**Self-propelled glass vacuum lifter**

**Who needs it**
- Glazing contractors who run their own lifters and pay for the repairs. Heavy panes now take a crane or six people.

**What it must do**
- Pick up, carry and set panes up to 800 kg close in, and 400 kg with the pane 1.4 m ahead of the front wheels.
- Take panes upright from a rack or flat from trestles 0.7 m high. Set them upright, with their centre up to 3.3 m above the floor.
- Hold panes as small as 1.7 x 1.2 m.
- Correct the position 50 mm to each side without re-parking.
- Creep at 12 mm/s or less at the pane's centre; one person places it by eye.

**Getting about**
- Empty, pass a doorway 950 mm wide and 2.0 m high.
- At most 1,800 kg, for site hoists.
- At least 3.5 km/h empty, with one walking operator.
- Six hours of site work per charge, on 24 V like the rest of the fleet.

**Safety**
- EN 13155 for building sites: with one vacuum circuit lost, the other holds twice the pane's weight.
- No tipping forward at 1.5 times the rated load.
- No tipping sideways with a rated pane on a 3 degree side slope.

**Use and upkeep**
- Outdoors, in rain and dust.
- Bearings and wearing faces are replaced without cutting or welding.

**Business**
- 200 machines a year.
- Works cost up to EUR 18,000.
- The maker is a steel fabricator with a machine shop. There is no money for casting or moulding tools, and its boring mill cannot take a whole chassis.

## Design

**What the brief asks of the structure**

A pane of 800 kg weighs 7.85 kN. With the boom in, its centre stands about 0.95 m ahead of the front axle: 760 kg m. With 0.8 m more reach, 400 kg gives 700 kg m. One counterweight therefore suits both ratings.

**1. Balance: three wheels and a heavy tail**

A four-wheel chassis with the load between its wheels could not reach a facade. I put two free wheels in front and one steered drive wheel 1.7 m behind them. Two driven front wheels would grip better when laden, but need a second motor and gearbox, which the cost aim does not allow.

Each tail weight is 1,350 cm2 of 152 mm plate, or about 160 kg, about 1.5 m behind the front axle. Cast weights would need patterns; flame-cut plate does not.

The drive wheel is 280 mm across and turns at 455 degrees/s, which gives 4.0 km/h. Its rated 135 N m pushes with 960 N. Rolling 2.4 t at 2% asks 470 N.

**2. Staying upright at height**

The front track is only 735 mm. Fixed wide wheels would fail the doorway, so I fold an outrigger along each side. Its arm is solid plate, 64 x 50.8 mm. With 9.5 kN on the jack, 505 mm from the narrow section, it sees 175 MPa.

The arm's hinge plates are welded to the chassis, so bare holes and faces could not be renewed without cutting. Pressed-in steel bushes line the holes, and loose 0.9 mm washers the faces. At the hinge the jack's 6.6 kN m load the two plates, 76 mm apart, with 87 kN each. With two thirds of that on the 29 x 12.7 mm beside the 58 mm hole, a plate sees 158 MPa, and 249 at the point of tipping.

**3. Reaching up and out**

A vertical mast with a carriage gives height but little forward reach. A pivoting boom with one telescopic stage gives both. It lifts from -25 to +55 degrees and extends by 800 mm.

- The outer boom is a 178 mm box of 7.94 mm S355 plate. A bought tube would need the pivot cheeks and the shoe's lobes added; here they belong to the side plates.
- The inner boom is 140 x 140 x 8 tube. At the mouth, 800 kg on 1.22 m gives 9.6 kN m and about 58 MPa.
- It slides on nylon pads. The mouth pads come out through screwed covers.

The 85 mm lift cylinder pushes with 85 kN at 150 bar. Level, pane and boom ask about 26 kN m on a 417 mm lever, or 62 kN. Right down the lever is 340 mm and the force about 72 kN. At the top it is 310 mm, but the load has come closer and asks about 53 kN.

The telescope cylinder, 63/35 mm, lies on the boom, where it can be changed without drawing the inner boom. It pushes with 47 kN and pulls with 32.

**4. Turning a flat pane upright**

The head needs 125 degrees of tilt. With the boom up and the head right down, pane and head ask about 4.7 kN m. An 80/35 cylinder pulls with 61 kN. Pinned straight to the head from the same place, it would have a 70 mm lever there: 4.3 kN m, too little. A rocker and an arched link raise that to 5.5 kN m, and give about 11.8 with the head level.

**5. Slewing and turning by hand**

Powered slew and rotation would add two drives at the far end of the boom. The cost aim and the lift moment both speak for hand movement with locks: every 30 degrees in slew, every 45 in rotation.

The slew plunger is 25 mm thick. With the head tilted down and the pane slewed aside, 3.05 kN m on an 80 mm radius loads it with 38 kN. The rotation spindle is 42CrMo4: its 50 mm journal bends with about 154 MPa.

**6. The last 50 mm sideways**

A slide behind the cups would put more weight at the tip. I slide the front axle through the chassis instead, by 60 mm each way. Its 50 mm hardened shaft would see about 300 MPa if the heaviest wheel load, an estimated 1,515 kg, met the longest overhang of 247 mm. Each bronze bush bears on a short land, so that the axle may bend.

The chassis pivots on the rear wheel as it shifts, so the pane turns by about 2 degrees. Turning the drive wheel across and nudging the tail corrects that.

**7. Holding the glass**

A 300 mm cup seals on 284 mm; at -70 kPa it draws 4.4 kN. With a friction of 0.6, eight hold 2.7 times an upright 800 kg pane. Two circuits feed alternate cups, so losing one leaves a spread pattern.

Twice 800 kg on one circuit would take twelve cups. I drew eight for cost and tip weight, which is too few above the limit below.

**8. Oil, current and lines across joints**

Electric screw actuators would avoid hoses, but four of them with servo control do not fit the cost. Four cylinders share one 2 kW power pack; the fifth axis is travel. Load-holding valves keep the cylinders still, and a flow regulator gives the creep.

Two 12 V, 120 Ah lead-acid batteries supply 24 V; their weight does no harm behind the axle. A load limiter reads oil pressures, boom angle and length. Stop button, radio and limiter can each drop the main contactor; the vacuum stays on.

An energy chain carries hoses to the nose. At lift and steering, lines are held on both sides of the joint and hang free between; so is the tilt sensor's lead. The vacuum lines draw their slack from a coil under the nose. The drive motor's leads rise through the kingpin to a clip on the steering axis, so steering only twists them.

**Making 200 a year**

- Plate: laser, plasma or flame cut from stock thicknesses, with welded edges left simple.
- Mast, tail, axle carrier and leg hinges: welded and bored separately, then joined, because the mill cannot take the chassis.
- Pins and bushes: turned. Housings are bored after welding.
- Frame: sawn 60 x 60 x 4 tube.
- Pads: milled nylon.
- Bought: cylinders, wheels, rolling bearings, cups, pumps and most controls.

**Assembly and service**

1. Weld and coat the chassis; press in the bushes.
2. Fit axle, drive wheel, tiller, outriggers, lift cylinder and weights.
3. Install power pack, batteries, vacuum unit and control boxes.
4. Build the boom on a bench, hoist it on and pin it.
5. Add linkage, swivel, frame and cups.
6. Lay lines; fit covers and front wheels; set the limiter with test weights.

The hood lifts off after six screws. Pins come out after their end caps, the lift cylinder's foot pin after an inner weight too, and bushes press out.

**Check against the brief**

The model below still lacks the changes that I call for here, and is not released until it has them all.

- 800 kg close in: met by the lift at both ends of travel; proof load to be tested.
- 400 kg at 1.4 m: reach met, 1.55 m with the boom level; load to be tested.
- Upright from a rack: met, for pane centres from about 0.8 m up.
- Upright at 3.3 m: met up to 400 kg, about 3.7 m with the boom out. **Missed at 800 kg**: about 3.05 m with the boom in. The rating must allow 800 kg with 0.32 m of telescope out at full lift, which adds 0.26 m; sideways tipping and jack loads there have to be worked out first.
- Flat at 0.7 m: met for panes up to 2 m from front to back, which just clear the hood with the boom in; the cup faces reach from about 0.15 to 0.86 m. Longer panes need the telescope out, where only 400 kg is rated; a higher rating for flat panes has to be worked out.
- Pane of 1.7 x 1.2 m: met; the cups cover 1.51 x 1.09 m.
- Side correction: met on the wheels, 60 mm at the axle; to be tested with the jacks down, as their feet must then slide.
- Creep: met, 3.6 mm/s raising with the boom in and 9.7 at worst, lowering fully out.
- Doorway: met with the frame slewed alongside and the boom dipped about 15 degrees: 840 mm wide, 900 with the axle shifted, and about 1.76 m high.
- Mass: estimated at 1,600 to 1,700 kg as drawn, so close to the limit that it must be weighed; the extra cups, any counterweight for them and the front brakes must stay within the 100 kg left.
- Speed: met, 4.0 km/h.
- 24 V: met. Six hours: to be tested.
- EN 13155 on one circuit: **missed above 540 kg**. Strapping heavier panes to the frame does not cure that: four more cups must go on the frame's ends, removable for small panes. Six per circuit then hold 15.8 kN, barely twice 800 kg, so the friction of 0.6 must first be tested on wet glass; balance and spindle have to be worked out again.
- Forward tipping: to be tested; estimated at 680 kg fully out, 1.7 times the rating. That is 1,190 kg m about the front axle; 1.5 times 800 kg close in asks 1,140.
- Side slope: to be tested; estimated at 5 degrees on the wheels.
- Rain and dust: gasketed boxes, seals and wipers; to be tested. The charger's 230 V inlet stands open on the tail and must get a cover first.
- Repair without cutting or welding: met for bushes, bearings, pads and the outriggers' hinge plates, whose bushes and washers are changed singly. Still open: the slew lock's holes, the rotation latch's guide, the holes for the tiller's pivot bolt and the cups' sliding stems, and the bores and jack threads of the outriggers' arms lie in weldments, which would have to be changed whole. They must get renewable bushes, and the threads renewable nuts.
- Works cost: not costed; the parts and hours for 200 a year must be priced against the EUR 18,000 before release. Cut plate, hand slew and rotation and one driven wheel serve it; twelve cups and front brakes add to it.

Weak spots: only the rear wheel is braked, and a pane unloads it. I estimate a hold of 1.6 degrees on a wet floor, so ramps are taken empty. A laden machine could still roll away on a slight slope, so both front wheels must get spring-applied brakes; their torque and room have to be worked out. They must open for the side shift, in which each front wheel rolls 13 mm, and the limiter must bar that shift where the rear wheel alone cannot hold. At the point of tipping a jack may bear 15 kN, which puts 275 MPa in its arm. S355 of that thickness yields at 335, so the 800 kg rating with the telescope out must not add much to that load.

design.py (build123d, millimetres) builds the pieces and their assembly, and ends with product, the parts list, where each made piece names the folder of its shop programs. Its other words: bodies: what moves as one, the first standing still; joins: how the copies of a body hold; joints: a tree, each at 0 in the pose drawn; stops: copies that meet at the end of a range; loops: pins that close a linkage; rolls: how it runs on the floor; springs: their two ends; cables: drawn only; order: each copy with the way it comes from, and how far; show: about six seconds of the product at work; along: threaded on before the wire is fixed; carries: the load of its use; yearly: how many are made in a year; spec: the ratings, loads, sizes and flows of such a product; drives: what moves each axis; tools: tool points with their payload. Part 1 of 5:

FILE: design.py
"""Walk-behind glazing robot: 800 kg, eight vacuum cups, hydraulic lift, telescope, tilt and side shift."""

import math

from build123d import *


# ---------------------------------------------------------------- Sizes
# X is forward and Y left; the origin lies on the floor under the kingpin.

# Stock sheet and plate
T1, T2, T3, T5, T6, T8, T10, T13, T16, T19, T25, T38, T51, T152 = 0.91, 1.9, 3.04, 4.76, 6.35, 7.94, 9.53, 12.7, 15.88, 19.05, 25.4, 38.1, 50.8, 152.4

# Fits and threads
RUN, SLIP, PRESS, BEARING_PRESS = 0.06, 0.02, 0.08, 0.04
CLOSE_IN = 0.06  # what a bush's bore loses when it is pressed in
WELD_GAP, END_PLAY, RUN_OUT = 0.4, 0.5, 3
PITCH = {3: 0.5, 4: 0.7, 5: 0.8, 6: 1, 8: 1.25, 10: 1.5, 12: 1.75, 16: 2, 20: 2.5}
CLEAR = {3: 3.4, 4: 4.5, 5: 5.5, 6: 6.6, 8: 9, 10: 11, 12: 13.5, 16: 17.5, 20: 22}
BUSH_FLANGE, THRUST_FLANGE, EYE_D = 4.5, 7, 64
BUSH = {30: (36, 44, 19, BUSH_FLANGE), 40: (48, 58, 35, THRUST_FLANGE), 50: (60, 70, 50, BUSH_FLANGE)}  # bore: seat, flange, length, flange's thickness
CAP, CAP_T, CAP_SCREW = {20: 32, 30: 46, 40: 52, 50: 70}, 7, 8  # pin: its end cap
FOOT_T = 4  # the feet of bought units
PORT_D, PORT_PITCH = 13.16, 1.337  # G1/4
NIPPLE = 6  # DIN 71412 grease nipple
JIG_HOLE = 8.5  # locates and holds a plate for welding and boring
TUBE_R = 2  # corner radius of hollow sections, in walls

STEER, BOOM_DROOP, HEAD_RISE, SLEW = -20, 2.5, 4.5, -60
LIFT_RANGE, TILT_RANGE = (-25 + BOOM_DROOP, 55 + BOOM_DROOP), (-95, 30)
TELESCOPE, SHIFT, TILLER_SWING = 800, 60, 70

# Chassis
PIVOT = (88, 1436)
MAST_LEAN, MAST_DEPTH, MAST_HALF = 15, 176, 70
LEAN = math.tan(math.radians(MAST_LEAN))
MAST_IN = MAST_HALF - T16
BODY_HALF = MAST_HALF + T25 + T152
BODY_IN = BODY_HALF - T16
BELLY, BODY_FRONT, BODY_REAR = 135, 1485, 360
FLOOR = BELLY + T38
WAIST, WAIST_ARCH, WAIST_R, HOOD_LAP = 633, 680, 1435, 25
HOOD_TOP, HOOD_ARCH, HOOD_R, HOOD_REAR = 719, 690, 1510, 364
HOOD_IN, HOOD_FRONT = BODY_HALF, BODY_FRONT + 4
HOOD_SLOT = [(MAST_HALF + 3, 392), (52, 690)]  # half width and reach: for the mast, for the lift cylinder
HOOD_NOTCH = (-130, -70, 427)  # from y, to y, top: the way for the shift hoses
HOOD_SCREWS = [(388, 644), (720, 644), (1444, 426)]
GAUGE_PANEL, GAUGE_PANEL_AT, PANEL_GAP = (268, 136), (526, 168), 2
PANEL_POSTS, PANEL_ROWS = [GAUGE_PANEL_AT[0] + x for x in (-125, 125)], [GAUGE_PANEL_AT[1] + y for y in (-54, 54)]
PANEL_SCREWS = [(x, y) for x in PANEL_POSTS for y in PANEL_ROWS]
GAUGES, GAUGE_D = [(534, 168), (608, 168)], 63  # EN 837-1 nominal size 63
VACUUM_SWITCHES, PUMP_SWITCH = [(466, 140), (466, 196)], (428, 168)
LEDGE = 184
TAIL, TAIL_TOP, TAIL_UNDER = -118, 522, 330
WEIGHT_BOLTS = [(-72, 426), (208, 426)]
INNER_WEIGHT = (501, 711, 320)  # from x, to x, height
INNER_WEIGHT_SCREWS = [(566, 442), (646, 442)]
CLIP_HOLES = [(552, 565), (735, 316)]
LIFT_FOOT = (655, 255)
REAR_WALL_H, FRONT_WALL_TOP = 470, 410
REAR_WEB, FRONT_WEB, WEB_TOP, WEB_INSET = 880, 1000, 70, 6
CHARGER, CHARGER_SCREWS = (70, -185), [(x, y) for x in (-84, 84) for y in (-32, 32)]

# Front axle
AXLE, AXLE_D, AXLE_HALF = (1700, 195), 50, 399
TYRE_D, TYRE_W, TRACK_HALF, TREAD_LUGS = 390, 105, 367.5, 36
HORN_IN = 137
HORN_OUT = HORN_IN + T25
GUIDE_D, GUIDE_OUT, GUIDE_LENGTH, GUIDE_NIPPLE = 80, 206, 96, 14
GUIDE_LAND, GUIDE_PLAY, GUIDE_RELIEF = 20, 0.2, 0.4
WIPER, WIPER_FLOOR = (AXLE_D, BUSH[50][0], 7), 3  # bore, outside, width
COLLAR_IN, COLLAR_D, COLLAR_PIN = 280, 70, 312
HUB_IN, HUB_OUT, HUB_D, HUB_FACE = 330, 400, 100, 380
WHEEL_BEARING = (50, 80, 16)  # ISO 15 size 6010
RIM_CIRCLE, RIM_T = 150, 6
SHIFT_AT, SHIFT_ARM, SHIFT_CIRCLE = (1625, 255), 284, 70
ROD_COLLAR, ROD_FLOAT = (22, 38, 5), 2  # the shift rod's floating joint: sleeve, flange, flange's thickness, and its play all round
COVER = [(HOOD_FRONT + 1, 430), (1632, 430), (1790, 342), (1826, 245), (1826, 150)]
COVER_SCREWS = [(1520, 350), (1520, 170), (1770, 265)]

# Outriggers
LEG_PIVOT, LEG_Z, LEG_H, LEG_PIN = (1340, 348), 170, T51, 50
LEG_REACH, LEG_TAIL, LEG_LOCK, JACK_REACH = 740, 88, 70, 695
LEG_W, LEG_EYE, LEG_HEEL, LEG_TAPER = 64, 62, 30, (-60, -190)  # its width; from the pivot to its sides at the hinge, and to the tail's inner side; where it narrows
LEG_GAP, LEG_BOSS, LEG_SENSOR, LEG_LEAD = LEG_H + 2 * (T5 + T1 + END_PLAY), 110, 78, (1258, 210)
LEG_FORK, JACK_Y = LEG_GAP / 2 + T13, LEG_W / 2 - LEG_EYE
LEG_SEAT, LOCK_SEAT = 58, 18  # the hinge plates' holes for the bushes of pin and lock pin
JACK_SENSOR, JACK_SENSOR_SCREWS = (-260, LEG_W - LEG_EYE, -13), [(-30, 0), (30, 0)]  # on the leg's inner side, off its neutral axis
JACK_D, JACK_PITCH, JACK_FOOT, JACK_TOP, JACK_CRANK = 30, 3, 60, 295, 85  # the crank ends in a knob, so that a hand frees a loaded jack
FOOT_BALL, FOOT_PAD, FOOT_HIGH, FOOT_STUD = 12, 20, 32, 12  # a swivel foot: the heights of its ball, pad and shoulder, and its thread

# Steering
DRIVE_D, DRIVE_TOP, DRIVE_CIRCLE = 280, 300, 140
HEAD_TUBE = (106, 322, 530)  # diameter, bottom, top
KING_BEARING, TOP_BEARING = (55, 90, 23), (40, 90, 25.25)  # ISO 355 sizes 32011 and 30308
KING_SEAL, KING_NIPPLE = (65, KING_BEARING[1], 10), 426  # DIN 3760 shaft seal, and the height of the grease nipple
KING_FOOT, KING_BEVEL, KING_FILLETS, KING_TAPER = 90, 6, (4, 1.2), (150, 190)  # its foot in the flange, the weld's bevels, the radii under seal and bearing, and where it narrows
KING_SEAT, KING_UPPER, KING_SQUARE, KING_THREAD, KING_BORE = 333, 528, 31, 30, 22
TILLER_HUB, STEER_STOP = 536, (88, 30)
TILLER_PIVOT, TILLER_TUBE, TILLER_TAIL = (-35, 690), (50, 70, 3), 76
TILLER_STOP_D, TILLER_STOP_ARM, TILLER_SENSOR_ARM, TILLER_SENSED = 16, 45, 64, 35  # the arm's tail covers the sensor for 21 degrees to each side of this swing, and leaves it before both stops
TILLER_RAKE, TILLER_BEND, TILLER_BEND_R, TILLER_RUNS = 46, 34, 150, (90, 375)  # raked well back, so that upright its head clears mast and boom at every lock and lift
TILLER_IN = TILLER_TUBE[1] / 2 + END_PLAY
STRUT_FOOT, STRUT_UP, STRUT_Y = (-30, 562), 20, 55

# Outer boom: u along it, v across, from the pivot
BOOM_REAR, MOUTH, BOOM_UNDER, BOOM_SIZE = -135, 1397, 76, 178
BOOM_TOP, BOOM_MID, BOOM_HALF = BOOM_UNDER + BOOM_SIZE, BOOM_UNDER + BOOM_SIZE / 2, BOOM_SIZE / 2
BOOM_IN = BOOM_HALF - T8
BOSS_D, BOSS_HALF = 76, BOOM_IN - END_PLAY - THRUST_FLANGE
LIFT_PIN, ANCHOR_PIN, SHOE_PIN, LIFTING_EYE = (421, -4), (388, 302), (1343, 72), (377, 368)
PAD_U, PAD, PAD_COVER = 1295, (110, 56), (170, 98)
PAD_COVER_SCREWS = [(x, y) for x in (-72, 72) for y in (-36, 36)]
PAD_SET_SCREWS = [(x, y) for x in (-44, 0, 44) for y in (-19, 19)]
SHOE = (100, 161, 35)  # length, width, height
TRAY = (212, 1108, 112, 68, 80)  # from u, to u, underside, height, width
TRAY_CORNER = 14
TRAY_SCREWS = [(260 + 198 * k, 133) for k in range(5)]
CHAIN_Y, CHAIN_W, CHAIN_H, CHAIN_PITCH, CHAIN_WALL = -137.5, 52, 36, 45, 3
CHAIN_TURNS = [0] * 12 + [-13.5] + [-27] * 6 + [-13.5] + [0] * 19  # at the pin before each link
CHAIN_BEND = (-48, 2)  # what a pin allows
GLIDE = (420, 1084, 50, 35, 5)  # from u, to u, width, height, wall
CHAIN_FOOT, CHAIN_END = (1064, TRAY[2] + T3 + GLIDE[3]), 34
TRAY_BRACKET, TRAY_BRACKET_SCREW = (38, 50, 40), (296, 85)  # width, height, reach
SENSOR_SCREWS, WIRE_Y = TRAY_SCREWS[3:], BOOM_HALF + 17  # the boom sensor, on the left side
HOSE_BLOCK, TRAY_FLOOR_SCREWS = 320, [(320, -10), (320, 10), (500, 0), (990, 0)]

# Inner boom and nose
INNER, INNER_WALL, INNER_REAR, INNER_FRONT = 140, 8, -115, 1560
PAD_GAP, PAD_PLAY = BOOM_IN - INNER / 2, 0.3
SLIDE_PAD, SLIDE_PAD_SCREWS, TAIL_PAD_U = (100, 90), [(-28, 0), (28, 0)], -55
SLIDE_PAD_T, SLIDE_PAD_SUNK = PAD_GAP - PAD_PLAY - T1, 2
SHOE_TOP = BOOM_MID - INNER / 2 - SLIDE_PAD_T - SHOE_PIN[1]
NOSE_IN, NOSE_REAR, NOSE_UNDER = INNER / 2, MOUTH + 5, 62
NOSE_OUT = NOSE_IN + T13
NOSE_PIN, TRUNNION, ROCKER_PIN, TILT_PIN = (1525, ANCHOR_PIN[1]), (1465, 412), (1692, 142), (1905, 127)
TRUNNION_CIRCLE, NOSE_HOLE = 60, (1449, 94)
KNEE = (1665, 395)  # the pin that rod, rocker and link share

# Linkage and head: a forward, h up, from the tilt pin
SEAT_PIN, SEAT_HALF, HEAD_BOSS = (10, 190), 60, (58, NOSE_IN - END_PLAY - BUSH_FLANGE)
SEAT_IN = SEAT_HALF - T16
LINK_OUT = SEAT_IN - END_PLAY - BUSH_FLANGE
LINK_IN, ROCKER_IN, LINK_ARCH = LINK_OUT - T19, LINK_OUT + END_PLAY, (110, 30)
SLEW_AT, SWIVEL_HALF, SWIVEL_FRONT, CLEVIS_REAR = (295, 12), 108, 90, 125
SLEW_LOCK_R, SLEW_LOCK_STEP, SLEW_LOCK_LIFT, SLEW_LOCK_D = 80, 30, 16, 25
PLUNGER_NOSE, PLUNGER_ROOF, PLUNGER_TOP, PLUNGER_SPRING = T19 + T10, 44, 52, (22, 1.8, 40)  # from the top of the clevis
TILT_SENSOR, TILT_SENSOR_EARS = (128, 10), 24  # on the seat's left side
CUP_FACE = 360

# Cup frame: s across, v up, z toward the glass, from the middle of the cup faces
CUP_D, CUP_COLUMNS, CUP_ROW, CUP_PORT, CUP_TRAVEL = 300, (-605, -215, 215, 605), 395, 55, 10
FRAME_TUBE, FRAME_WALL, FRAME_FACE = 60, 4, -55
FRAME_BACK, FRAME_MID = FRAME_FACE - FRAME_TUBE, FRAME_FACE - FRAME_TUBE / 2
RAIL_V, RUNGS, POST_END, POST_HOLE = 160, (-440, -160, 160, 440), 475, 277
SLEEVE = (70, 4.5, 76)  # size, wall, length
RAIL_SCREWS = (-552, -517, 517, 552)
POST_NUT = (22, 14)  # its hole, length
CENTRE_PLATE, HUB_CIRCLE, BRIDGE_ANGLE, BRIDGE_Z = 360, 216, 67.5, -42
DISC_BACK, DISC_R, NOTCH, LATCH_D, LATCH_LIFT = -105, 85, 15, 20, 17
LATCH_Z, LATCH_TIP = -97, DISC_R - NOTCH
SPINDLE_BACK = SWIVEL_FRONT + T19 - CUP_FACE
SPINDLE_SHOULDER, SPINDLE_SQUARE, SPINDLE_THREAD, SPINDLE_CIRCLE, SPINDLE_FLANGE = -220, 36, 35, 100, 16
SPINDLE_COLLAR, SPINDLE_FILLET = 72, 4  # the step between flange and journal, and the radius at each end of it
FRAME_HUB_FRONT = DISC_BACK - END_PLAY - BUSH_FLANGE
FRAME_HUB_LENGTH = FRAME_HUB_FRONT - SPINDLE_SHOULDER - BUSH_FLANGE
MANIFOLD_V, MANIFOLD_SCREWS, HOSE_HOLES = 155, (-48, 48), [(-108, 108), (108, -108)]
CUP_BACK, CUP_BOSS = -24, FRAME_FACE + CUP_TRAVEL
CUP_SPRING, LATCH_SPRING = (42, 3, CUP_BACK - FRAME_FACE), (15.6, 1.4, 46)  # outside, wire, fitted length

# Control boxes: x across, y up, z out from the mast
BOX_AT, BOX, BOX_BEND = (224, 871), (272, 278, 145), 2
BOX_SCREWS = [(x, y) for x in (-28, 28) for y in (-72, 72)]
BOX_BUTTONS, BOX_GLANDS, BUTTON_Z, GLAND_Z = (-84, 84), (-90, 90), 80, 88
BOND = (47, 112)  # the stud that bonds the door to its box
BOX_MOUTH, GEAR_PANEL, BOX_DRIP = (228, 252), (226, 250), 4  # the door frame's opening, what goes in through it, and the roof's reach past the door
DOOR_SCREWS = [(x, y) for x in (-124, 124) for y in (-126, 0, 126)]
GASKET_T, GASKET_GAP, MOUTH_CORNER = 5, 3.5, 4  # the gasket free and squeezed, and the radius of its corners
GEAR_Z = T2 + T5
BOARD_AT, BOARD, BOARD_HOLES, STANDOFF = (0, 6), (220, 130), [(x, y) for x in (-104, 0, 104) for y in (-59, 59)], 10
PLUG_ROW = 42  # the board's keyed plugs by their use: x, row, poles
BOARD_PLUGS = {"radio": (-88, 1, 7), "limiter": (-20, 1, 16), "alarm": (24, 1, 5), "radio stop": (42, 1, 2), "stop": (56, 1, 2), "key": (70, 1, 2), "supply": (85, 1, 2), "pump switch": (100, 1, 2),
               "release 1": (-97, -1, 3), "release 2": (-78, -1, 3), "power pack": (-61, -1, 2), "valves": (-21, -1, 12), "watchdog": (17, -1, 2), "contactor": (29.5, -1, 2), "traction": (44, -1, 3),
               "switch 1": (64, -1, 5), "switch 2": (94, -1, 5)}
CONTACTOR_AT, DRIVE_FUSES_AT = (-70, -98), (10, -98)
CONTROLLER_AT, LIMITER_AT, RECEIVER_AT = (0, -5), (0, -102), (0, 102)
CONTROLLER_EARS, LIMITER_EARS, SMALL_EARS = 85, 66, 32
CONTACTOR_STUDS, DRIVE_FUSE_STUDS, CONTROLLER_STUDS = [(-14, 0), (14, 0)], [(-16, 0), (16, -10), (16, 10)], [(x, -30) for x in (-54, -18, 18, 54)]

# Under the hood
BATTERY, BATTERIES, BATTERY_PLAY = (175, 410, 230), (1188, 1376), 3
TIE_BOLTS = [(x, y) for x in (1084, sum(BATTERIES) / 2) for y in (-120, 120)]
TIE_LENGTH, TIE_DEPTH = 270, 18
SHELF_Z = FLOOR + BATTERY[2]
PUMPS, PUMP_FEET = [(1190, -60), (1190, 60)], (-75, 75)
FUSES, FUSE_STUD = [(1372, y) for y in (-50, 0, 50)], 16
TANK_AT, TANK, TANK_FEET = (920, -108), (240, 220, 230), [(x, y) for x in (-134, 134) for y in (-80, 80)]
VALVES_AT, VALVE_FEET = (75, 0), (-98, 98)
RESERVOIRS, RESERVOIR, RESERVOIR_FEET, RESERVOIR_PORTS = [(840, 126), (990, 126)], (124, 290), (-82, 82), 38

# Clips that hold the cables and hoses to each side of a joint
LOOM_D, HOSE_BUNDLE, LEAD_BUNDLE, SENSOR_LEAD = 26, 22, 20, 4
WIDE_CLIP, NARROW_CLIP, CLIP_TAB = (6, 15, 2.5, 11), (4, 9, 1.5, 7), 1.6  # DIN 3016: screw, width, band with its rubber, from the bore to the screw
CLIP_BOSS_D, LOOM_BOSS, HOSE_BOSS = 16, 12, 50  # their diameter and lengths
LOOM_CLIP, LOOM_LEAN = (-128, 964), 10  # y and z on the right box's rear wall; it leans the loom in behind the mast
HOSE_CLIP, WEB_CLIP = (-48, -240), (-38, -580)  # from the pivot: forward and up on the left mast plate; y and up on the rear web
LEAD_POST = (749, 826, 10)  # its foot, the height of its clip, and its rim round the screw
NOSE_CLIP, SEAT_CLIP, SEAT_CLIP_SPACER = (1805, 135), (92, 58), 40
LEG_CLIP, HINGE_CLIP = (sum(LEG_TAPER) / 2, LEG_W / 2), (-48, 50)  # on the leg's slanting side, in its neutral plane; on the hinge plate


# ---------------------------------------------------------------- Worked-out places
def polar(radius, angle, about=(0, 0)):
    return (about[0] + radius * math.cos(math.radians(angle)), about[1] + radius * math.sin(math.radians(angle)))


def circle_of(diameter, count, start=0, about=(0, 0)):
    return [polar(diameter / 2, start + 360 * k / count, about) for k in range(count)]


def turned(point, angle, about=(0, 0)):
    """The point, turned about the origin and then moved to about."""
    return polar(math.hypot(*point), bearing((0, 0), point) + angle, about)


def bearing(a, b):
    return math.degrees(math.atan2(b[1] - a[1], b[0] - a[0]))


def shifted(points, by):
    return [(x + by[0], y + by[1]) for x, y in points]


def on_mast(forward, up):
    return turned((forward, up), MAST_LEAN, PIVOT)


def mast_edge(side, z):
    return (PIVOT[0] + side * MAST_DEPTH / 2 * math.hypot(1, LEAN) + (PIVOT[1] - z) * LEAN, z)


def body_rear(z, back=0):
    return (BODY_REAR + (WAIST - z) * LEAN - back, z)


def arch(start, top, radius, x):
    """The corner of an arc that leaves the level top at start, and the arc's end at x."""
    angle = math.asin((x - start) / radius)
    return (start + radius * math.tan(angle / 2), top, radius), (x, top - radius * (1 - math.cos(angle)))


def clip_size(bundle):
    return NARROW_CLIP if bundle == SENSOR_LEAD else WIDE_CLIP


def clip_loop(bundle):
    """The middle of a clip's loop: aside from its screw, and over its seat."""
    *_, band, reach = clip_size(bundle)
    return bundle / 2 + reach, bundle / 2 + band


def lift_length(lift):
    return math.dist(LIFT_FOOT, turned(LIFT_PIN, lift - BOOM_DROOP, PIVOT))


SEAT_PIN_AT = turned(SEAT_PIN, HEAD_RISE, TILT_PIN)
ROCKER, LINK = math.dist(ROCKER_PIN, KNEE), math.dist(KNEE, SEAT_PIN_AT)


def tilt_length(tilt):
    """From the trunnions to the rod's eye, by the four-bar of rocker, link and seat."""
    pin = turned(SEAT_PIN, HEAD_RISE + tilt, TILT_PIN)
    span = math.dist(ROCKER_PIN, pin)
    opening = math.degrees(math.acos((ROCKER**2 + span**2 - LINK**2) / (2 * ROCKER * span)))
    return math.dist(TRUNNION, polar(ROCKER, bearing(ROCKER_PIN, pin) + opening, ROCKER_PIN))


TILLER_KNEE = polar(TILLER_RUNS[0] + TILLER_BEND_R * math.tan(math.radians(TILLER_BEND / 2)), 90 + TILLER_RAKE, TILLER_PIVOT)
TILLER_UP = 90 + TILLER_RAKE - TILLER_BEND
TILLER_TOP = polar(TILLER_RUNS[1] + TILLER_BEND_R * math.tan(math.radians(TILLER_BEND / 2)), TILLER_UP, TILLER_KNEE)
STRUT_HEAD = polar(TILLER_RUNS[1] - STRUT_UP, TILLER_UP + 180, TILLER_TOP)
TILLER_SCREWS = [polar(down, TILLER_UP + 180, TILLER_TOP) for down in (18, 44)]
TILLER_STOPS = [turned(((TILLER_TUBE[0] + TILLER_STOP_D) / 2, way * TILLER_STOP_ARM), TILLER_RAKE + swing, TILLER_PIVOT) for way, swing in ((1, 0), (-1, TILLER_SWING))]
TILLER_SENSOR = polar(TILLER_SENSOR_ARM, TILLER_RAKE - 90 + TILLER_SENSED, TILLER_PIVOT)


def chain_links():
    """Each link's first pin and heading, and the last pin."""
    here, way, links = (CHAIN_FOOT[0] - CHAIN_END, CHAIN_FOOT[1] + CHAIN_H / 2), 180, []
    for turn in CHAIN_TURNS:
        way += turn
        links.append((here, way))
        here = polar(CHAIN_PITCH, way, here)
    return links, here


CHAIN_LINKS, CHAIN_LAST = chain_links()
CHAIN_PINS = [at for at, _ in CHAIN_LINKS] + [CHAIN_LAST]
CHAIN_HEAD = (CHAIN_LAST[0] + CHAIN_END, CHAIN_LAST[1] - CHAIN_H / 2)


def strut_length(swing):
    arm = (STRUT_HEAD[0] - TILLER_PIVOT[0], STRUT_HEAD[1] - TILLER_PIVOT[1])
    return math.dist(STRUT_FOOT, turned(arm, swing, TILLER_PIVOT))


# Cylinders: bore, outside, rod, barrel from and to, rod's end as drawn, stroke in and out, piston
LIFT_RAM = (85, 95, 50, 30, 972, lift_length(0), [lift_length(a) - lift_length(0) for a in LIFT_RANGE], 60)
TELESCOPE_RAM = (63, 73, 35, 14, 1035, NOSE_PIN[0] - ANCHOR_PIN[0], [0, TELESCOPE], 60)
TILT_RAM = (80, 90, 35, -378, 45, tilt_length(0), [tilt_length(a) - tilt_length(0) for a in TILT_RANGE[::-1]], 30)
SHIFT_RAM = (40, 50, 22, -200, 24, SHIFT_ARM - ROD_COLLAR[2] - HORN_OUT, [-SHIFT, SHIFT], 25)
STRUT_RAM = (15, 18, 8, 7, 150, strut_length(0), [strut_length(TILLER_SWING) - strut_length(0), 0], 8)
RAM_END = 20

# ---------------------------------------------------------------- Sketches and features
X, Y, Z = Vector(1, 0, 0), Vector(0, 1, 0), Vector(0, 0, 1)
CUT = Mode.SUBTRACT
BASE = (Align.CENTER, Align.CENTER, Align.MIN)


def outline(*corners, bevel=False):
    """A face through corners (x, y), or (x, y, radius) where they are rounded or bevelled."""
    points, ends = [Vector(*c[:2]) for c in corners], []
    for k, corner in enumerate(corners):
        here, size = points[k], corner[2] if len(corner) > 2 else 0
        back, on = (points[k - 1] - here).normalized(), (points[(k + 1) % len(points)] - here).normalized()
        half = math.radians(back.get_angle(on) / 2)
        leg = size if bevel else size / math.tan(half)
        middle = here + (back + on).normalized() * (size / math.sin(half) - size) if size and not bevel else None
        ends.append((here + back * leg, middle, here + on * leg))
    edges = []
    for (a, middle, b), (after, _, _) in zip(ends, ends[1:] + ends[:1]):
        if (a - b).length > 1e-6:
            edges.append(Edge.make_three_point_arc(a, middle, b) if middle else Edge.make_line(a, b))
        if (b - after).length > 1e-6:
            edges.append(Edge.make_line(b, after))
    face = Face(Wire(edges))
    return face if face.normal_at().Z > 0 else -face


def oblong(x0, x1, y0, y1, radius=0):
    return outline((x0, y0, radius), (x1, y0, radius), (x1, y1, radius), (x0, y1, radius))


def centred(width, height, radius=0, at=(0, 0)):
    return oblong(at[0] - width / 2, at[0] + width / 2, at[1] - height / 2, at[1] + height / 2, radius)


def disc(diameter, at=(0, 0)):
    return Face(Wire.make_circle(diameter / 2, Plane(origin=at)))


def mirrored(*corners):
    """Corners above the X axis, followed by their images below it."""
    return [*corners, *[(c[0], -c[1], *c[2:]) for c in corners[::-1] if c[1]]]


def lever(d1, d2, length, start=(0, 0), angle=0):
    """Two round ends joined by their tangents."""
    with BuildSketch() as sketch:
        slope = 90 - math.degrees(math.asin((d1 - d2) / 2 / length))
        add([disc(d1), disc(d2, (length, 0)), outline(*mirrored(polar(d1 / 2, slope), polar(d2 / 2, slope, (length, 0))))])
    return sketch.sketch.moved(Pos(*start) * Rot(0, 0, angle))


def flat(shapes, *holes, windows=()):
    """The sketch of a plate: its shapes, less holes (diameter, places) and windows."""
    with BuildSketch() as sketch:
        add(shapes)
        for diameter, places in holes:
            add([disc(diameter, at) for at in places], mode=CUT)
        for window in windows:
            add(window, mode=CUT)
    return sketch.sketch


def section(width, height, wall):
    """A cold-formed hollow section."""
    return flat(centred(width, height, TUBE_R * wall), windows=[centred(width - 2 * wall, height - 2 * wall, (TUBE_R - 1) * wall)])


def half(*corners):
    """Half the section of a round piece through (diameter, z), or (diameter, z, chamfer)."""
    return Plane.XZ * outline(*[(c[0] / 2, *c[1:]) for c in corners], bevel=True)


def ring(bore, outside, z0, z1, edge=0.8):
    return half((bore, z0, edge * bool(bore)), (outside, z0, edge), (outside, z1, edge), (bore, z1, edge * bool(bore)))


def aim(point, way, across=None):
    """The place at point whose Z runs along way."""
    return Location(Plane(origin=point, z_dir=way, x_dir=across))


def block(x0, x1, y0, y1, z0, z1, radius=0, mode=Mode.ADD):
    extrude(Pos(0, 0, z0) * oblong(x0, x1, y0, y1, radius), z1 - z0, dir=Z, mode=mode)


def rod(diameter, start, way, length, mode=Mode.ADD):
    with Locations(aim(start, way)):
        Cylinder(diameter / 2, length, align=BASE, mode=mode)


def bore(diameter, start, way, length):
    rod(diameter, start, way, length, CUT)


def tapped(size, start, way, depth):
    """A blind thread, with the tap drill three pitches deeper."""
    core, deep = round(size - PITCH[size], 1), depth + 3 * PITCH[size]
    place = aim(start, way)
    revolve(place * half((0, 0), (size, 0), (size, depth), (core, depth), (core, deep), (0, deep + 0.3 * core)), Axis(start, way), mode=CUT)


def countersunk(size, at, top, sunk=0):
    """A through hole with a countersink for ISO 10642."""
    head = 2.24 * size + 2 * sunk
    revolve(Pos(*at) * half((0, top), (head, top), (CLEAR[size], top - (head - CLEAR[size]) / 2), (CLEAR[size], -1), (0, -1)), Axis((*at, 0), Z), mode=CUT)


def hexagon(across_flats, z0, z1, at=(0, 0), mode=Mode.ADD):
    extrude(Pos(0, 0, z0) * outline(*circle_of(across_flats / math.cos(math.pi / 6), 6, about=at)), z1 - z0, dir=Z, mode=mode)


def folded(path, thickness, radius):
    """The section of a sheet whose outer face follows the path and turns right at each corner; a corner may name its own outer radius."""
    ways = [bearing(a, b) for a, b in zip(path, path[1:])]
    outer, inner = [], []
    for k, corner in enumerate(path):
        before, after = ways[max(k - 1, 0)], ways[min(k, len(ways) - 1)]
        turn = (before - after) % 360
        outside = (corner[2] if len(corner) > 2 else radius + thickness) if turn else 0
        outer.append((*corner[:2], outside))
        inner.append((*polar(thickness / math.cos(math.radians(turn / 2)), before - turn / 2 - 90, corner), max(outside - thickness, 0)))
    return outline(*outer, *inner[::-1])


# ---------------------------------------------------------------- Pins, caps and bushes
def pin(diameter, fork_half):
    """A ground pin, a little shorter than its fork, so that its two caps clamp the fork."""
    reach = fork_half - END_PLAY / 2
    with BuildPart() as part:
        revolve(ring(0, diameter - RUN, -reach, reach, 1), Axis.Z)
        for side in (-1, 1):
            tapped(CAP_SCREW, (0, 0, side * reach), -side * Z, 17)
    return part.part


def cap(diameter):
    with BuildPart() as part:
        revolve(ring(0, CAP[diameter], 0, CAP_T, 1), Axis.Z)
        countersunk(CAP_SCREW, (0, 0), CAP_T)
    return part.part


def bush(diameter, mouth=0.8):
    seat, flange, length, thick = BUSH[diameter]
    with BuildPart() as part:
        revolve(half((diameter + CLOSE_IN, -length, 0.5), (seat + PRESS, -length, 0.8), (seat + PRESS, 0), (flange, 0, 0.4), (flange, thick, 0.4), (diameter + CLOSE_IN, thick, mouth)), Axis.Z)
    return part.part


def boss(diameter, outside, length, nipple=None):
    """A tube that is welded in and takes the bushes; its seats are bored after welding. A nipple greases the room between them."""
    with BuildPart() as part:
        revolve(ring(BUSH[diameter][0], outside, 0, length, 1), Axis.Z)
        bore(NIPPLE, (0, 0, nipple or length / 2), X, outside)
    return part.part


def make_boom_pin():
    return pin(40, BOOM_HALF + T13)


def make_foot_pin():
    return pin(40, MAST_HALF)


def make_slew_pin():
    return pin(40, BOOM_IN + T19)


def make_tip_pin():
    return pin(30, NOSE_OUT)


def make_knee_pin():
    return pin(30, ROCKER_IN + T16)


def make_seat_pin():
    return pin(30, SEAT_HALF)


def make_shoe_pin():
    return pin(20, BOOM_HALF)


def make_anchor_pin():
    return pin(20, BOOM_HALF + T13)


def make_nose_pin():
    return pin(20, NOSE_OUT + T5)


def make_leg_pin():
    return pin(LEG_PIN, LEG_FORK)


def make_leg_cap():
    return cap(LEG_PIN)


def make_large_cap():
    return cap(40)


def make_middle_cap():
    return cap(30)


def make_small_cap():
    return cap(20)


def make_head_bush():
    return bush(30)


def make_pivot_bush():
    return bush(40)


def make_hub_bush():
    """Its mouth is bevelled to clear the spindle's fillet."""
    return bush(50, mouth=SPINDLE_FILLET + 0.5)


def make_guide_bush():
    """Bears on a short land and opens toward both ends, so that the axle may bend by 0.012 rad in it, twice what 800 kg do. Its flange holds a wiper."""
    (seat, flange, length, _), top = BUSH[AXLE_D], WIPER_FLOOR + WIPER[2]
    land = AXLE_D + CLOSE_IN + GUIDE_PLAY
    mouth = land + GUIDE_RELIEF
    with BuildPart() as part:
        revolve(half((mouth, -length, 0.5), (seat + PRESS, -length, 0.8), (seat + PRESS, 0), (flange, 0, 0.4), (flange, top, 0.4), (WIPER[1], top, 0.5), (WIPER[1], WIPER_FLOOR), (mouth, WIPER_FLOOR),
                     (land, (GUIDE_LAND - length) / 2), (land, (-GUIDE_LAND - length) / 2)), Axis.Z)
    return part.part


def make_pivot_boss():
    return boss(40, BOSS_D, 2 * BOSS_HALF)


def make_head_boss():
    return boss(30, HEAD_BOSS[0], 2 * HEAD_BOSS[1])


def make_guide_boss():
    return boss(50, GUIDE_D, GUIDE_LENGTH, GUIDE_NIPPLE)


def make_frame_hub():
    return boss(50, GUIDE_D, FRAME_HUB_LENGTH)


# ---------------------------------------------------------------- Chassis
FLOOR_SCREWS = [*TIE_BOLTS, *shifted(TANK_FEET, TANK_AT), *[(x, y + foot) for x, y in RESERVOIRS for foot in RESERVOIR_FEET]]


def make_base_plate():
    with BuildPart() as part:
        extrude(outline(*mirrored((300, 85, 10), (410, 85, 10), (410, BODY_IN), (BODY_FRONT, BODY_IN))), T38)
        for at in FLOOR_SCREWS:
            tapped(8, (*at, T38), -Z, 20)
    return part.part


def make_side_panel():
    top = WAIST + HOOD_LAP
    shape = outline((405, BELLY), (BODY_FRONT, BELLY), *arch(WAIST_ARCH, top, WAIST_R, BODY_FRONT)[::-1], (HOOD_REAR, top), body_rear(WAIST - 15), body_rear(LEDGE), (352, LEDGE))
    with BuildPart() as part:
        extrude(flat(shape, (6, HOOD_SCREWS), (CLEAR[8], INNER_WEIGHT_SCREWS), (7, CLIP_HOLES), (12, [LEG_LEAD])), T16)
    return part.part


def make_front_wall():
    with BuildPart() as part:
        extrude(oblong(-BODY_IN, BODY_IN, FLOOR, FRONT_WALL_TOP), T16)
    return part.part


def make_rear_wall():
    with BuildPart() as part:
        extrude(oblong(0, BODY_IN - MAST_HALF, 0, REAR_WALL_H), T8)
    return part.part


def make_mast_plate():
    """Mast, tail beam and the lift cylinder's foot in one outline."""
    depth = MAST_DEPTH / 2
    crown = [(*on_mast(depth, 18), 30), (*on_mast(26, 70), 60), (*on_mast(-26, 70), 60), (*on_mast(-depth, 18), 30)]
    tail = [(*mast_edge(-1, TAIL_TOP - T13), 2), (TAIL, TAIL_TOP - T13), (TAIL, TAIL_UNDER + T13), (215, TAIL_UNDER + T13, 120), (312, FLOOR)]
    foot = [(745, FLOOR), (745, 310, 60), (*mast_edge(1, 400), 60)]
    with BuildPart() as part:
        extrude(flat(outline(*foot, *crown, *tail), (BOSS_D + WELD_GAP, [PIVOT]), (EYE_D + WELD_GAP, [LIFT_FOOT]), (8, shifted(BOX_SCREWS, BOX_AT))), T16)
    return part.part


def make_foot_eye():
    """Welded into the mast plate, and bored in line with its twin."""
    with BuildPart() as part:
        revolve(ring(40, EYE_D, 0, T16), Axis.Z)
    return part.part


def make_front_web():
    with BuildPart() as part:
        extrude(oblong(0, FRONT_WEB, -MAST_IN, MAST_IN), T10)
    return part.part


def make_rear_web():
    with BuildPart() as part:
        extrude(flat(oblong(0, REAR_WEB, -MAST_IN, MAST_IN), (6, [(-WEB_CLIP[1] - WEB_TOP, WEB_CLIP[0])])), T10)
    return part.part


def make_hose_boss():
    """Holds the telescope's hoses out from the mast, so that they pass over the cap of the boom's pin."""
    with BuildPart() as part:
        revolve(ring(0, CLIP_BOSS_D, 0, HOSE_BOSS, 0.5), Axis.Z)
        tapped(6, (0, 0, HOSE_BOSS), -Z, 12)
    return part.part


def make_loom_boss():
    """Welded on, so that the box stays watertight."""
    with BuildPart() as part:
        revolve(half((6, 0), (CLIP_BOSS_D, 0, 0.5), (CLIP_BOSS_D, LOOM_BOSS, 0.5), (6, LOOM_BOSS)), Axis.Z)
    return part.part


def make_tail_deck():
    with BuildPart() as part:
        extrude(flat(oblong(TAIL, 238, -MAST_HALF, MAST_HALF), (HEAD_TUBE[0] + WELD_GAP, [(0, 0)])), T13)
    return part.part


def make_tail_floor():
    with BuildPart() as part:
        extrude(flat(oblong(TAIL, 130, -MAST_HALF, MAST_HALF), (HEAD_TUBE[0] + WELD_GAP, [(0, 0)])), T13)
    return part.part


def make_tail_end():
    with BuildPart() as part:
        extrude(flat(oblong(-MAST_IN, MAST_IN, TAIL_UNDER + T13, TAIL_TOP - T13), (26, [(0, KING_NIPPLE)])), T10)  # the way for the grease gun
    return part.part


def make_head_tube():
    outside, bottom, top = HEAD_TUBE
    seat, length = KING_BEARING[1] - BEARING_PRESS, top - bottom
    lower, upper = KING_SEAT + KING_BEARING[2] - bottom, KING_UPPER - TOP_BEARING[2] - bottom
    with BuildPart() as part:
        revolve(half((seat, 0, 0.8), (outside, 0, 1), (outside, length, 1), (seat, length, 0.8), (seat, upper), (78, upper), (78, lower), (seat, lower)), Axis.Z)
        bore(NIPPLE, (0, 0, KING_NIPPLE - bottom), -X, outside)
    return part.part


def make_steering_stop():
    with BuildPart() as part:
        extrude(centred(25, STEER_STOP[1]), 28)
    return part.part


def weight_outline():
    return outline((TAIL, TAIL_UNDER), (195, TAIL_UNDER, 170), (280, LEDGE + 1), body_rear(LEDGE + 1, 1.5), body_rear(TAIL_TOP - 2, 1.5), (TAIL, TAIL_TOP - 2))


def make_tail_cheek():
    with BuildPart() as part:
        extrude(flat(weight_outline(), (20, WEIGHT_BOLTS)), T25)
    return part.part


def make_tail_weight():
    """Both weights are drilled for the charger, which may stand on either side."""
    with BuildPart() as part:
        extrude(flat(weight_outline(), (CLEAR[20], WEIGHT_BOLTS)), T152)
        for x, y in shifted(CHARGER_SCREWS, CHARGER):
            tapped(6, (x, TAIL_TOP - 2, -y - MAST_HALF - T25), -Y, 14)
    return part.part


def make_weight_washer():
    with BuildPart() as part:
        extrude(flat(disc(52), (21, [(0, 0)])), T6)
    return part.part


def make_inner_weight():
    x0, x1, height = INNER_WEIGHT
    with BuildPart() as part:
        extrude(oblong(x0, x1, FLOOR, FLOOR + height, 8), T51)
        for at in INNER_WEIGHT_SCREWS:
            tapped(8, (*at, T51), -Z, 18)
    return part.part


def make_axle_horn():
    shape = outline((BODY_FRONT, BELLY), (1795, BELLY, 30), (1795, 295, 40), (1680, 380, 40), (BODY_FRONT, 380))
    with BuildPart() as part:
        extrude(flat(shape, (GUIDE_D + WELD_GAP, [AXLE]), (SHIFT_RAM[1] + 1, [SHIFT_AT]), (8, circle_of(SHIFT_CIRCLE, 4, 6, SHIFT_AT)), (6, COVER_SCREWS)), T25)
    return part.part


# ---------------------------------------------------------------- Covers
HOOD_HEM = arch(WAIST_ARCH, WAIST, WAIST_R, HOOD_FRONT)
HOOD_CROWN = arch(HOOD_ARCH, HOOD_TOP, HOOD_R, HOOD_FRONT - 8)
HOOD_BROW = polar(8 / math.cos(math.radians(bearing(*HOOD_CROWN))), bearing(*HOOD_CROWN), HOOD_CROWN[1])
HOOD = [(HOOD_REAR, HOOD_TOP), HOOD_CROWN[0], (*HOOD_BROW, 2 * T3), HOOD_HEM[1]]


def hood_slot():
    (wide, near), (narrow, far) = HOOD_SLOT
    return outline(*mirrored((HOOD_REAR - 10, wide), (near, wide), (near + wide - narrow, narrow), (far - 4, narrow, 40)))


def hood_window():
    """The hood lifts off over the gauge panel, which stays on the chassis with its tubes and leads."""
    return centred(*[size + 2 * PANEL_GAP for size in GAUGE_PANEL], 5 + PANEL_GAP, GAUGE_PANEL_AT)


def make_hood_top():
    with BuildPart() as part:
        extrude(Plane.XZ * folded(HOOD, T3, T3), HOOD_IN, both=True)
        extrude(Pos(0, 0, HOOD_TOP - 10) * hood_slot(), 20, mode=CUT)
        block(HOOD_FRONT - 5, HOOD_FRONT + 1, *HOOD_NOTCH[:2], 0, HOOD_NOTCH[2], mode=CUT)
        extrude(Pos(0, 0, HOOD_TOP - 10) * hood_window(), 20, mode=CUT)
    return part.part


def make_gauge_panel():
    with BuildPart() as part:
        extrude(flat(centred(*GAUGE_PANEL, 5, GAUGE_PANEL_AT), (CLEAR[4], PANEL_SCREWS), (GAUGE_D + 1, GAUGES), (22.5, [*VACUUM_SWITCHES, PUMP_SWITCH])), T3)
    return part.part


def make_panel_post():
    """Drawn as seen from the front, with its outer edge at the side panel that it is welded to."""
    tip, foot, depth = PANEL_ROWS[0] - 10, WAIST - 40, 24
    with BuildPart() as part:
        extrude(outline((BODY_IN, foot), (BODY_IN, HOOD_TOP), (tip, HOOD_TOP), (tip, HOOD_TOP - depth, 6), (BODY_IN - depth, HOOD_TOP - depth, 10), (BODY_IN - depth, foot, 6)), T10)
        for y in PANEL_ROWS:
            tapped(4, (y, HOOD_TOP, T10 / 2), -Y, 10)
    return part.part


def make_hood_side():
    with BuildPart() as part:
        extrude(flat(outline(*HOOD, HOOD_HEM[0], (HOOD_REAR, WAIST)), (CLEAR[6], HOOD_SCREWS)), T3)
    return part.part


def make_cover_top():
    with BuildPart() as part:
        extrude(Plane.XZ * folded(COVER, T3, T3), HORN_OUT, both=True)
    return part.part


def make_cover_side():
    x, z = SHIFT_AT
    notch = [(AXLE[0] + 45, COVER[-1][1]), (AXLE[0] + 45, z + 50, 60), (x - 50, z + 50, 40), (x - 50, COVER[-1][1])]
    shape = outline(COVER[0], *[(*corner, 2 * T3) for corner in COVER[1:-1]], COVER[-1], *notch, (COVER[0][0], COVER[-1][1]))
    with BuildPart() as part:
        extrude(flat(shape, (CLEAR[6], COVER_SCREWS)), T3)
    return part.part


BOX_PATH = [(BOX[0] / 2, BOX[2]), (BOX[0] / 2, 0), (-BOX[0] / 2, 0), (-BOX[0] / 2, BOX[2])]
BOX_INSIDE = (BOX[0] - 2 * T2, BOX[1] - 2 * T2)
GASKET = [size - 1 for size in BOX_INSIDE]


def make_control_box():
    """Back and sides in one fold. Roof, floor and door frame are welded on all round, so that the box is watertight."""
    with BuildPart() as part:
        extrude(Plane.XZ * folded(BOX_PATH, T2, BOX_BEND), BOX_INSIDE[1] / 2, both=True)
        for at in BOX_SCREWS:
            bore(CLEAR[8], (*at, 0), Z, T2)
        bore(CLEAR[5], (BOX[0] / 2, *BOND), -X, T2)
    return part.part


def box_end(depth, corner=0):
    side, bend = BOX[0] / 2, BOX_BEND + T2
    return outline((-side, 0, bend), (side, 0, bend), (side, depth, corner), (-side, depth, corner))

def make_box_roof():
    """Reaches out over the door, so that no seam faces the rain."""
    with BuildPart() as part:
        extrude(flat(box_end(BOX[2] + T3 + BOX_DRIP, 3), (22.5, [(x, BUTTON_Z) for x in BOX_BUTTONS])), T2)  # IEC 60947-5-1 22 mm operators
    return part.part


def make_box_floor():
    with BuildPart() as part:
        extrude(flat(box_end(BOX[2]), (50, [(x, GLAND_Z) for x in BOX_GLANDS])), T2)
    return part.part


def make_door_frame():
    """Stands back from the box's rim by the squeezed gasket."""
    with BuildPart() as part:
        extrude(flat(centred(*BOX_INSIDE), (5, DOOR_SCREWS), windows=[centred(*BOX_MOUTH, MOUTH_CORNER)]), T6)
    return part.part


def make_door_gasket():
    """Self-adhesive closed-cell EPDM. The door squeezes it by 30 % and then seats on the box's rim."""
    with BuildPart() as part:
        extrude(flat(centred(*GASKET, MOUTH_CORNER), (CLEAR[5], DOOR_SCREWS), windows=[centred(*BOX_MOUTH, MOUTH_CORNER)]), GASKET_T)
    return part.part


def make_box_door():
    width, height, _ = BOX
    with BuildPart() as part:
        extrude(flat(oblong(-width / 2, width / 2, -height / 2, height / 2 - T2 - END_PLAY, 2), (CLEAR[5], DOOR_SCREWS)), T3)
    return part.part


CONTACTOR_SCREWS, FUSE_SCREWS = ([(x + ear, y) for x, y in places for ear in (-SMALL_EARS, SMALL_EARS)] for places in ([CONTACTOR_AT, DRIVE_FUSES_AT], FUSES))
DRIVEGEAR_SCREWS = [(x + side * ear, y) for (x, y), ear in ((CONTROLLER_AT, CONTROLLER_EARS), (LIMITER_AT, LIMITER_EARS), (RECEIVER_AT, SMALL_EARS)) for side in (-1, 1)]


def make_relay_panel():
    with BuildPart() as part:
        extrude(flat(centred(*GEAR_PANEL, 5), (CLEAR[8], BOX_SCREWS), (3, shifted(BOARD_HOLES, BOARD_AT)), (4, CONTACTOR_SCREWS)), T5)
    return part.part


def make_drive_panel():
    with BuildPart() as part:
        extrude(flat(centred(*GEAR_PANEL, 5), (CLEAR[8], BOX_SCREWS), (4, DRIVEGEAR_SCREWS)), T5)
    return part.part


def make_relay_board():
    with BuildPart() as part:
        extrude(flat(centred(*BOARD, 3), (3.2, BOARD_HOLES)), 1.6)
    return part.part


def make_battery_frame():
    """Keeps the batteries in their bay, with room for cases that are 2 over size. It also backs the side panels where the outriggers' upper plates push on them."""
    rear, side = BATTERIES[0] - BATTERY[0] / 2 - BATTERY_PLAY, BATTERY[1] / 2 + BATTERY_PLAY
    shape = outline(*mirrored((rear - 27, BODY_IN), (BODY_FRONT - T16, BODY_IN), (BODY_FRONT - T16, side), (rear, side, 4)))
    with BuildPart() as part:
        extrude(flat(shape, (12, TIE_BOLTS[:2])), T19)
    return part.part


PUMP_SCREWS = [(x + foot, y) for x, y in PUMPS for foot in PUMP_FEET]


def make_battery_shelf():
    """Clamps both batteries, and carries the fuses and the vacuum pumps."""
    with BuildPart() as part:
        extrude(flat(oblong(TIE_BOLTS[0][0] - 16, 1430, -140, 140, 12), (CLEAR[8], TIE_BOLTS), (5, PUMP_SCREWS), (4, FUSE_SCREWS)), T6)
    return part.part


# ---------------------------------------------------------------- Front axle
def make_axle():
    with BuildPart() as part:
        rod(AXLE_D - 0.04, (0, 0, -AXLE_HALF), Z, 2 * AXLE_HALF)
        for side in (-1, 1):
            tapped(16, (0, 0, side * AXLE_HALF), -side * Z, 32)
            bore(10, (0, -AXLE_D, side * COLLAR_PIN), Y, 2 * AXLE_D)
    return part.part


def make_axle_collar():
    length = HUB_IN - COLLAR_IN
    with BuildPart() as part:
        revolve(half((AXLE_D, 0, 0.8), (COLLAR_D, 0, 1), (COLLAR_D, length - 5, 1), (58, length - 5), (58, length, 0.5), (AXLE_D, length, 0.8)), Axis.Z)
        bore(10, (0, -COLLAR_D, COLLAR_PIN - COLLAR_IN), Y, 2 * COLLAR_D)
    return part.part


def make_shift_arm():
    reach = math.dist(AXLE, SHIFT_AT)
    with BuildPart() as part:
        extrude(flat(lever(104, 50, reach), (COLLAR_D + WELD_GAP, [(0, 0)]), (ROD_COLLAR[0] + 2 * ROD_FLOAT, [(reach, 0)])), T16)
    return part.part


ROD_SLEEVE = (T16 + END_PLAY) / 2


def make_rod_collar():
    """The rod's screw clamps two of them tip to tip. Between their flanges the arm floats by 2 mm and 0.013 rad; 800 kg bend the axle by 0.7 mm and 0.008 rad there."""
    sleeve, flange, thick = ROD_COLLAR
    with BuildPart() as part:
        revolve(half((CLEAR[12], -thick, 0.5), (flange, -thick, 0.8), (flange, 0, 0.8), (sleeve, 0), (sleeve, ROD_SLEEVE, 0.5), (CLEAR[12], ROD_SLEEVE, 0.5)), Axis.Z)
    return part.part


def make_wheel_hub():
    length, seat, width = HUB_OUT - HUB_IN, WHEEL_BEARING[1] - BEARING_PRESS, WHEEL_BEARING[2]
    with BuildPart() as part:
        revolve(half((seat, 0, 0.8), (HUB_D, 0, 1), (HUB_D, length, 1), (seat, length, 0.8), (seat, length - width), (72, length - width), (72, width), (seat, width)), Axis.Z)
    return part.part


def make_wheel_flange():
    with BuildPart() as part:
        extrude(flat(disc(186), (HUB_D + WELD_GAP, [(0, 0)]), (10, circle_of(RIM_CIRCLE, 6, 30)), (28, circle_of(RIM_CIRCLE - 8, 6))), T10)
    return part.part


def make_bearing_spacer():
    with BuildPart() as part:
        revolve(ring(AXLE_D + 0.5, 58, 0, HUB_OUT - HUB_IN - 2 * WHEEL_BEARING[2], 0.5), Axis.Z)
    return part.part


def make_axle_washer():
    with BuildPart() as part:
        extrude(flat(disc(58), (CLEAR[16], [(0, 0)])), T6)
    return part.part


# ---------------------------------------------------------------- Outriggers
LEG_JIG = [(LEG_LOCK, LEG_LOCK), (-18, 86)]
LEG_SLANT = bearing((LEG_TAPER[1], LEG_W - LEG_EYE), (LEG_TAPER[0], LEG_EYE))


def make_leg_plate():
    """Drawn from the leg's pivot, with Y toward the chassis."""
    inner, edge, rear, front = LEG_PIVOT[1] - BODY_HALF, -LEG_EYE - 10, -LEG_BOSS / 2 - 3, LEG_TAIL + 20
    with BuildPart() as part:
        extrude(flat(outline((rear, inner), (rear, edge, 35), (front, edge, 35), (front, inner)), (LEG_SEAT, [(0, 0)]), (LOCK_SEAT, [(LEG_LOCK, 0), (0, LEG_LOCK)]), (JIG_HOLE, LEG_JIG), (4, [HINGE_CLIP])), T13)
    return part.part


def hinge_bush(inside, seat):
    """Lines a hole of a leg plate, and is pressed out when it is worn."""
    with BuildPart() as part:
        revolve(ring(inside + CLOSE_IN, seat + PRESS, 0, T13), Axis.Z)
    return part.part


def make_leg_bush():
    return hinge_bush(LEG_PIN, LEG_SEAT)


def make_lock_bush():
    return hinge_bush(12.2, LOCK_SEAT)


def make_leg_washer():
    """Lies loose between leg and leg plate, and wears in the plate's stead."""
    with BuildPart() as part:
        extrude(flat(disc(LEG_BOSS), (LEG_PIN + 0.5, [(0, 0)])), T1)
    return part.part


def make_leg_stop():
    """Its sensor sees the leg's tail when the leg is swung right out."""
    with BuildPart() as part:
        extrude(flat(oblong(LEG_EYE, LEG_PIVOT[1] - BODY_HALF, -LEG_GAP / 2, LEG_GAP / 2), (12, [(LEG_SENSOR, 0)])), T10)
    return part.part


def make_leg():
    """Solid plate, widest at the hinge. At full lift the jack bears 9.5 kN on a level floor and 15 at the point of tipping: 175 and 275 MPa in the arm, 160 and 250 beside the pin."""
    (wide, narrow), inner = LEG_TAPER, LEG_W - LEG_EYE
    eye = [(LEG_TAIL, LEG_HEEL, 3), (LEG_TAIL - LEG_HEEL, LEG_HEEL, 10), (LEG_TAIL - LEG_EYE, LEG_EYE, 50), (wide, LEG_EYE, 60), (narrow, inner, 120)]
    shape = outline((-LEG_REACH, inner, 3), (-LEG_REACH, -LEG_EYE, 3), (LEG_TAIL, -LEG_EYE, 3), *eye)
    with BuildPart() as part:
        extrude(flat(shape, (LEG_PIN, [(0, 0)]), (12.2, [(LEG_LOCK, 0)]), (JACK_D, [(-JACK_REACH, JACK_Y)])), LEG_H)
        for x, _ in JACK_SENSOR_SCREWS:
            tapped(6, Vector(JACK_SENSOR) + (x, 0, LEG_H / 2), -Y, 12)
        tapped(4, (*LEG_CLIP, LEG_H / 2), polar(1, LEG_SLANT - 90), 9)
    return part.part


def make_leg_boss():
    """One on each face of the leg lengthens its bore: the edges press on the pin with 220 MPa on a level floor, and with 340 at the point of tipping."""
    with BuildPart() as part:
        extrude(flat(disc(LEG_BOSS), (LEG_PIN, [(0, 0)])), T5)
    return part.part


JACK_NECK, JACK_THREAD, JACK_SOCKET, JACK_LENGTH = 28, 195, 24, JACK_TOP - JACK_FOOT - FOOT_HIGH


def make_jack_screw():
    with BuildPart() as part:
        revolve(half((0, 0), (24, 0, 0.8), (24, JACK_NECK), (JACK_D, JACK_NECK, 2), (JACK_D, JACK_LENGTH, 1), (0, JACK_LENGTH)), Axis.Z)
        tapped(FOOT_STUD, (0, 0, 0), Z, JACK_SOCKET)
    return part.part


def make_jack_crank():
    with BuildPart() as part:
        extrude(flat(lever(62, 26, JACK_CRANK), (8, [(JACK_CRANK, 0)])), T10)
    return part.part


# ---------------------------------------------------------------- Steering
KING_NECK = TILLER_HUB - 1 - DRIVE_TOP
KING_TOP = TILLER_HUB + T19 - RUN_OUT - DRIVE_TOP


def squared(size, z0, z1):
    """Four flats on a shaft."""
    extrude(Pos(0, 0, z0) * flat(disc(2 * size), windows=[centred(size, size)]), z1 - z0, mode=CUT)
